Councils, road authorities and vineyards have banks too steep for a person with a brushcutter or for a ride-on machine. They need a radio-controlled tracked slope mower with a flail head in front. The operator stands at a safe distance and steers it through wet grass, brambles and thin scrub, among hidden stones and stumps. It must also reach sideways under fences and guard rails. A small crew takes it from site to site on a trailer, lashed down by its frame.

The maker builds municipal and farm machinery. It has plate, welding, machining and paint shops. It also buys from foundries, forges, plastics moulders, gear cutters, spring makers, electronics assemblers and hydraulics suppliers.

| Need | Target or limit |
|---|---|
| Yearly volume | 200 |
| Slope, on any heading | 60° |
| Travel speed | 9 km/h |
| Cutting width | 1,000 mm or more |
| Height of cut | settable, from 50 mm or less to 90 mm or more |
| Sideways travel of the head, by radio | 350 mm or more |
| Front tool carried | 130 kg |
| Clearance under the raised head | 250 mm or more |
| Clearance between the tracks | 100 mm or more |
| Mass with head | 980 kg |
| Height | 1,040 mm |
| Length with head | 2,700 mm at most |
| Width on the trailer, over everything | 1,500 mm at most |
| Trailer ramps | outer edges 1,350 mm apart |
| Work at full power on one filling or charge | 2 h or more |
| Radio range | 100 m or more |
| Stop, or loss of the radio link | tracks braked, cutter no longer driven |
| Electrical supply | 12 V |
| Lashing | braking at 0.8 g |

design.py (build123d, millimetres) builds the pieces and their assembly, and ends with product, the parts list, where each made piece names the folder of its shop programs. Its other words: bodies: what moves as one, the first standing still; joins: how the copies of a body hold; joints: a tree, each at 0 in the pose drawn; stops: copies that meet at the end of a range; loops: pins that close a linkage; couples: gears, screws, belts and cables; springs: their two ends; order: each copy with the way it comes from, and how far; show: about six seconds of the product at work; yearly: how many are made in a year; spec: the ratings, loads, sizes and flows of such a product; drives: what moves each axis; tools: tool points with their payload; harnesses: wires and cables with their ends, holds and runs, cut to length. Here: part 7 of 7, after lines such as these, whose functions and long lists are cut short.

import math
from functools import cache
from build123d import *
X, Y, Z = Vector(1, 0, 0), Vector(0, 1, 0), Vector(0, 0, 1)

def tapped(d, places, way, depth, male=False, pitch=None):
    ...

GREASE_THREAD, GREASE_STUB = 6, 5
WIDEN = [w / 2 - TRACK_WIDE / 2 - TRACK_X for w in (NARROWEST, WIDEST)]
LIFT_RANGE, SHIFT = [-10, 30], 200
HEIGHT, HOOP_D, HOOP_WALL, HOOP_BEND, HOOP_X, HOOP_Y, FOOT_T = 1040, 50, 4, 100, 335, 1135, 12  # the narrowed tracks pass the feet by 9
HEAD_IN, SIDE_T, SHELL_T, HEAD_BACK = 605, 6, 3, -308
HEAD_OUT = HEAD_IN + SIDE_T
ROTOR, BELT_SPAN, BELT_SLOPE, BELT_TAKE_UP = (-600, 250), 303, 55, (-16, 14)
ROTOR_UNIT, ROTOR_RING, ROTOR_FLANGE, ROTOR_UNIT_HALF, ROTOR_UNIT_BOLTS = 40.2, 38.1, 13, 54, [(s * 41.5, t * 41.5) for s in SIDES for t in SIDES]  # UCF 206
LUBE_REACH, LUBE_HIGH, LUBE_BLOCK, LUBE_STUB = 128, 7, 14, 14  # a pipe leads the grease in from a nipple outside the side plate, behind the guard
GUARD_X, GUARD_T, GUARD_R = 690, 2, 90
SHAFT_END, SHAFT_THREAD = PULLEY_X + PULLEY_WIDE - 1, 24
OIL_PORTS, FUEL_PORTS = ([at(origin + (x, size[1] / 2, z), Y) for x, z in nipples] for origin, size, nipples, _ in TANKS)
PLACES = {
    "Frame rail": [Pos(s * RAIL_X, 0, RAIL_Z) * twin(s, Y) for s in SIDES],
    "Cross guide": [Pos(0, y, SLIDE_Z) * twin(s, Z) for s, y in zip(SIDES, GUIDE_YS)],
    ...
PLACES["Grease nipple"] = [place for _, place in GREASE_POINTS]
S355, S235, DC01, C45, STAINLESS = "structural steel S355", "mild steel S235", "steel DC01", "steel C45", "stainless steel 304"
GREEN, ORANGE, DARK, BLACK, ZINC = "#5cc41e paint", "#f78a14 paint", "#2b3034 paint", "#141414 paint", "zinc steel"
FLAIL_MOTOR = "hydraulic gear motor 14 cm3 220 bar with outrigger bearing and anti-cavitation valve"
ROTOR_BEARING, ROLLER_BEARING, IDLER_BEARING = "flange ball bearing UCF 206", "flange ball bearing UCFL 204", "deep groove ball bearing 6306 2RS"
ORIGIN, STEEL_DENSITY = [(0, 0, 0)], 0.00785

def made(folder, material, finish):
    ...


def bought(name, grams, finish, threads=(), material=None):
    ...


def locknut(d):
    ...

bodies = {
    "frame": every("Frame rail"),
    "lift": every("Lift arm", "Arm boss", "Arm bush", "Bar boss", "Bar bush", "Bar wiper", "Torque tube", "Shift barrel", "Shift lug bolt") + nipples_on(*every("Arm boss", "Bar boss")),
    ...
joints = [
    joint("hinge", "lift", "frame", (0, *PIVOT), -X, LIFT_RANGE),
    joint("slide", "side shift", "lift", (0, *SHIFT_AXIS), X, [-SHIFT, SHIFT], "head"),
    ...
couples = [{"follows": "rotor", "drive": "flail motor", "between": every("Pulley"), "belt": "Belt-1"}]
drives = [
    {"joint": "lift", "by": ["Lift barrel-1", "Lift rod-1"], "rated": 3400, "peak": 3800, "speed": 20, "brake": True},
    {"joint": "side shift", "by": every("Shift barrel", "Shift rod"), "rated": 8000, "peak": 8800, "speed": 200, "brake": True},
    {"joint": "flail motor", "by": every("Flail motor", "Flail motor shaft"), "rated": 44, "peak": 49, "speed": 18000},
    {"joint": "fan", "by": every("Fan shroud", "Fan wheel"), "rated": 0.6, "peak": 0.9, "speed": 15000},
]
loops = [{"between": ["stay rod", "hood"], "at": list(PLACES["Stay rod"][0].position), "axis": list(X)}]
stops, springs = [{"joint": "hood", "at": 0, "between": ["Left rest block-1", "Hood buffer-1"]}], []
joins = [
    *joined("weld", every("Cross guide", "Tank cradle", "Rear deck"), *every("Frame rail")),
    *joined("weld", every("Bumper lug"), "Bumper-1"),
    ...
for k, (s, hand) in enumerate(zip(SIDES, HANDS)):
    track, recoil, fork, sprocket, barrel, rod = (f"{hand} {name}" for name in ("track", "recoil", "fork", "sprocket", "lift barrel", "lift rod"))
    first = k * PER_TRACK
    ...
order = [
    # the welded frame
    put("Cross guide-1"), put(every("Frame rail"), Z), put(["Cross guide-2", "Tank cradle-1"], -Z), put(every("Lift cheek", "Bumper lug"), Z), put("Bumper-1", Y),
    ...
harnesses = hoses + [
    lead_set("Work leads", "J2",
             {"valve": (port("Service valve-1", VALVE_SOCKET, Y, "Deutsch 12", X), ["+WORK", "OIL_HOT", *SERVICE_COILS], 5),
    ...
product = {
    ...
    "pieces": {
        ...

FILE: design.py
        "Grease pipe": bought("steel grease extension with elbow block, M6 threads", 55, ZINC,
                              tapped(GREASE_THREAD, [(ROTOR_UNIT_HALF - LUBE_REACH, 0, LUBE_HIGH)], -X, GREASE_STUB, True) + tapped(GREASE_THREAD, ORIGIN, Z, LUBE_BLOCK - 3)),
        "Bearing nipple": bought("grease nipple DIN 71412 A with long M6 thread", 5, ZINC, tapped(GREASE_THREAD, ORIGIN, -Z, LUBE_STUB, True)),
        "Roller tube": made("roller_tube", S355, BLACK),
        "Roller disc": made("roller_disc", S355, BLACK),
        "Roller stub": made("roller_stub", S355, BLACK),
        "Roller bearing": bought(ROLLER_BEARING, 350, BLACK, material="grey iron"),
        "Roller bearing ring": bought(ROLLER_BEARING, 120, "steel"),
        "Roller bearing bolt": {"bought": "ISO4017 M10x20"},
        "Roller bracket": made("roller_bracket", S355, BLACK),
        "Bracket bolt": {"bought": "ISO4017 M10x16"},
        "Flail motor": bought(FLAIL_MOTOR, 6000, "aluminium"),
        "Flail motor shaft": bought(FLAIL_MOTOR, 550, "steel", tapped(10, ORIGIN, -Z, SHAFT_THREAD)),
        "Flail motor bolt": {"bought": "ISO4017 M10x30"},
        "Motor slide": made("motor_slide", S355, ZINC),
        "Jack lug": made("jack_lug", S355, GREEN),
        "Jack screw": {"bought": "ISO4017 M10x60"},
        "Jack nut": {"bought": "ISO4032 M10"},
        "Key": bought("parallel key DIN 6885 A 8 x 7 x 36", 15, "steel"),
        "Pulley": made("pulley", C45, ZINC),
        "Pulley washer": bought("shaft end washer 10.5 x 36 x 4", 29, ZINC),
        "Pulley bolt": {"bought": "ISO4017 M10x25"},
        "Lock washer": bought("wedge-locking washer 10.7 x 21 x 2.5", 5, ZINC),
        "Belt": bought("banded V-belt 3 x XPA 982", 400, "black rubber", material="rubber"),
        "Guard face": made("guard_face", DC01, ORANGE),
        "Guard band": made("guard_band", DC01, ORANGE),
        "Guard screw": {"bought": "ISO7380 M8x12"},
        "Guard plug": bought("inspection plug 22", 6, "grey rubber", material="rubber"),
        "Guard stud": bought("spacer stud M6 x 77, male and female", 45, ZINC, tapped(6, ORIGIN, -Z, SIDE_T, True) + tapped(6, [Z * (GUARD_X - GUARD_T - HEAD_OUT)], -Z, 14)),
        "Guard face screw": {"bought": "ISO7380 M6x10"},
        "Bearing guard": made("bearing_guard", DC01, ORANGE),
        "Guard spacer": made("guard_spacer", S235, ORANGE),
        "Bearing guard screw": {"bought": "ISO7380 M8x25"},
        "Blanking washer": {"bought": "ISO7089 M8"},
        "Blanking screw": {"bought": "ISO4017 M8x8"},
        "Skid plate": made("skid_plate", S355, ORANGE),
        "Skid shoe": made("skid_shoe", S355, ORANGE),
        "Skid gusset": made("skid_gusset", S355, ORANGE),
        "Slot filler": made("slot_filler", S355, ORANGE),
        "Skid bolt": {"bought": "ISO4017 M10x25"},
        "Skid nut": locknut(10),
    },
    "bodies": bodies,
    "joins": joins,
    "joints": joints,
    "loops": loops,
    "couples": couples,
    "drives": drives,
    "stops": stops,
    "springs": springs,
    "harnesses": harnesses,
    "tools": [{"on": "Shift plate-1", "at": [0, *ROTOR], "payload_kg": 130}],
    "order": order,
    "show": [
        {"move": {"lift": 25, "left widening": WIDEN[0], "right widening": WIDEN[0]}, "seconds": 1.5},
        {"move": {"side shift": SHIFT, "left widening": WIDEN[1], "right widening": WIDEN[1], "left sprocket": 180, "right sprocket": 180}, "seconds": 1.5},
        {"move": {"lift": -3, "side shift": -SHIFT, "flail motor": 720, "fan": 720}, "seconds": 1.5},
        {"move": {"side shift": 0, "flail motor": 3600, "fan": 3600, "left sprocket": 720, "right sprocket": 720}, "seconds": 2.5, "steady": True},
    ],
    "spec": {"grams": 980000, "size": [None, None, HEIGHT], "volts": 12,
             "flows": [{"of": "oil", "bar": 0, "in": list(PLACES["Filler neck"][0].position), "out": list(OIL_PORTS[2].position - Y), "bore": 16},
                       {"of": "fuel", "bar": 0, "in": list(FUEL_PORTS[0].position - Y), "out": list(PLACES["Filler neck"][1].position), "bore": 6}]},  # through the tanks
}
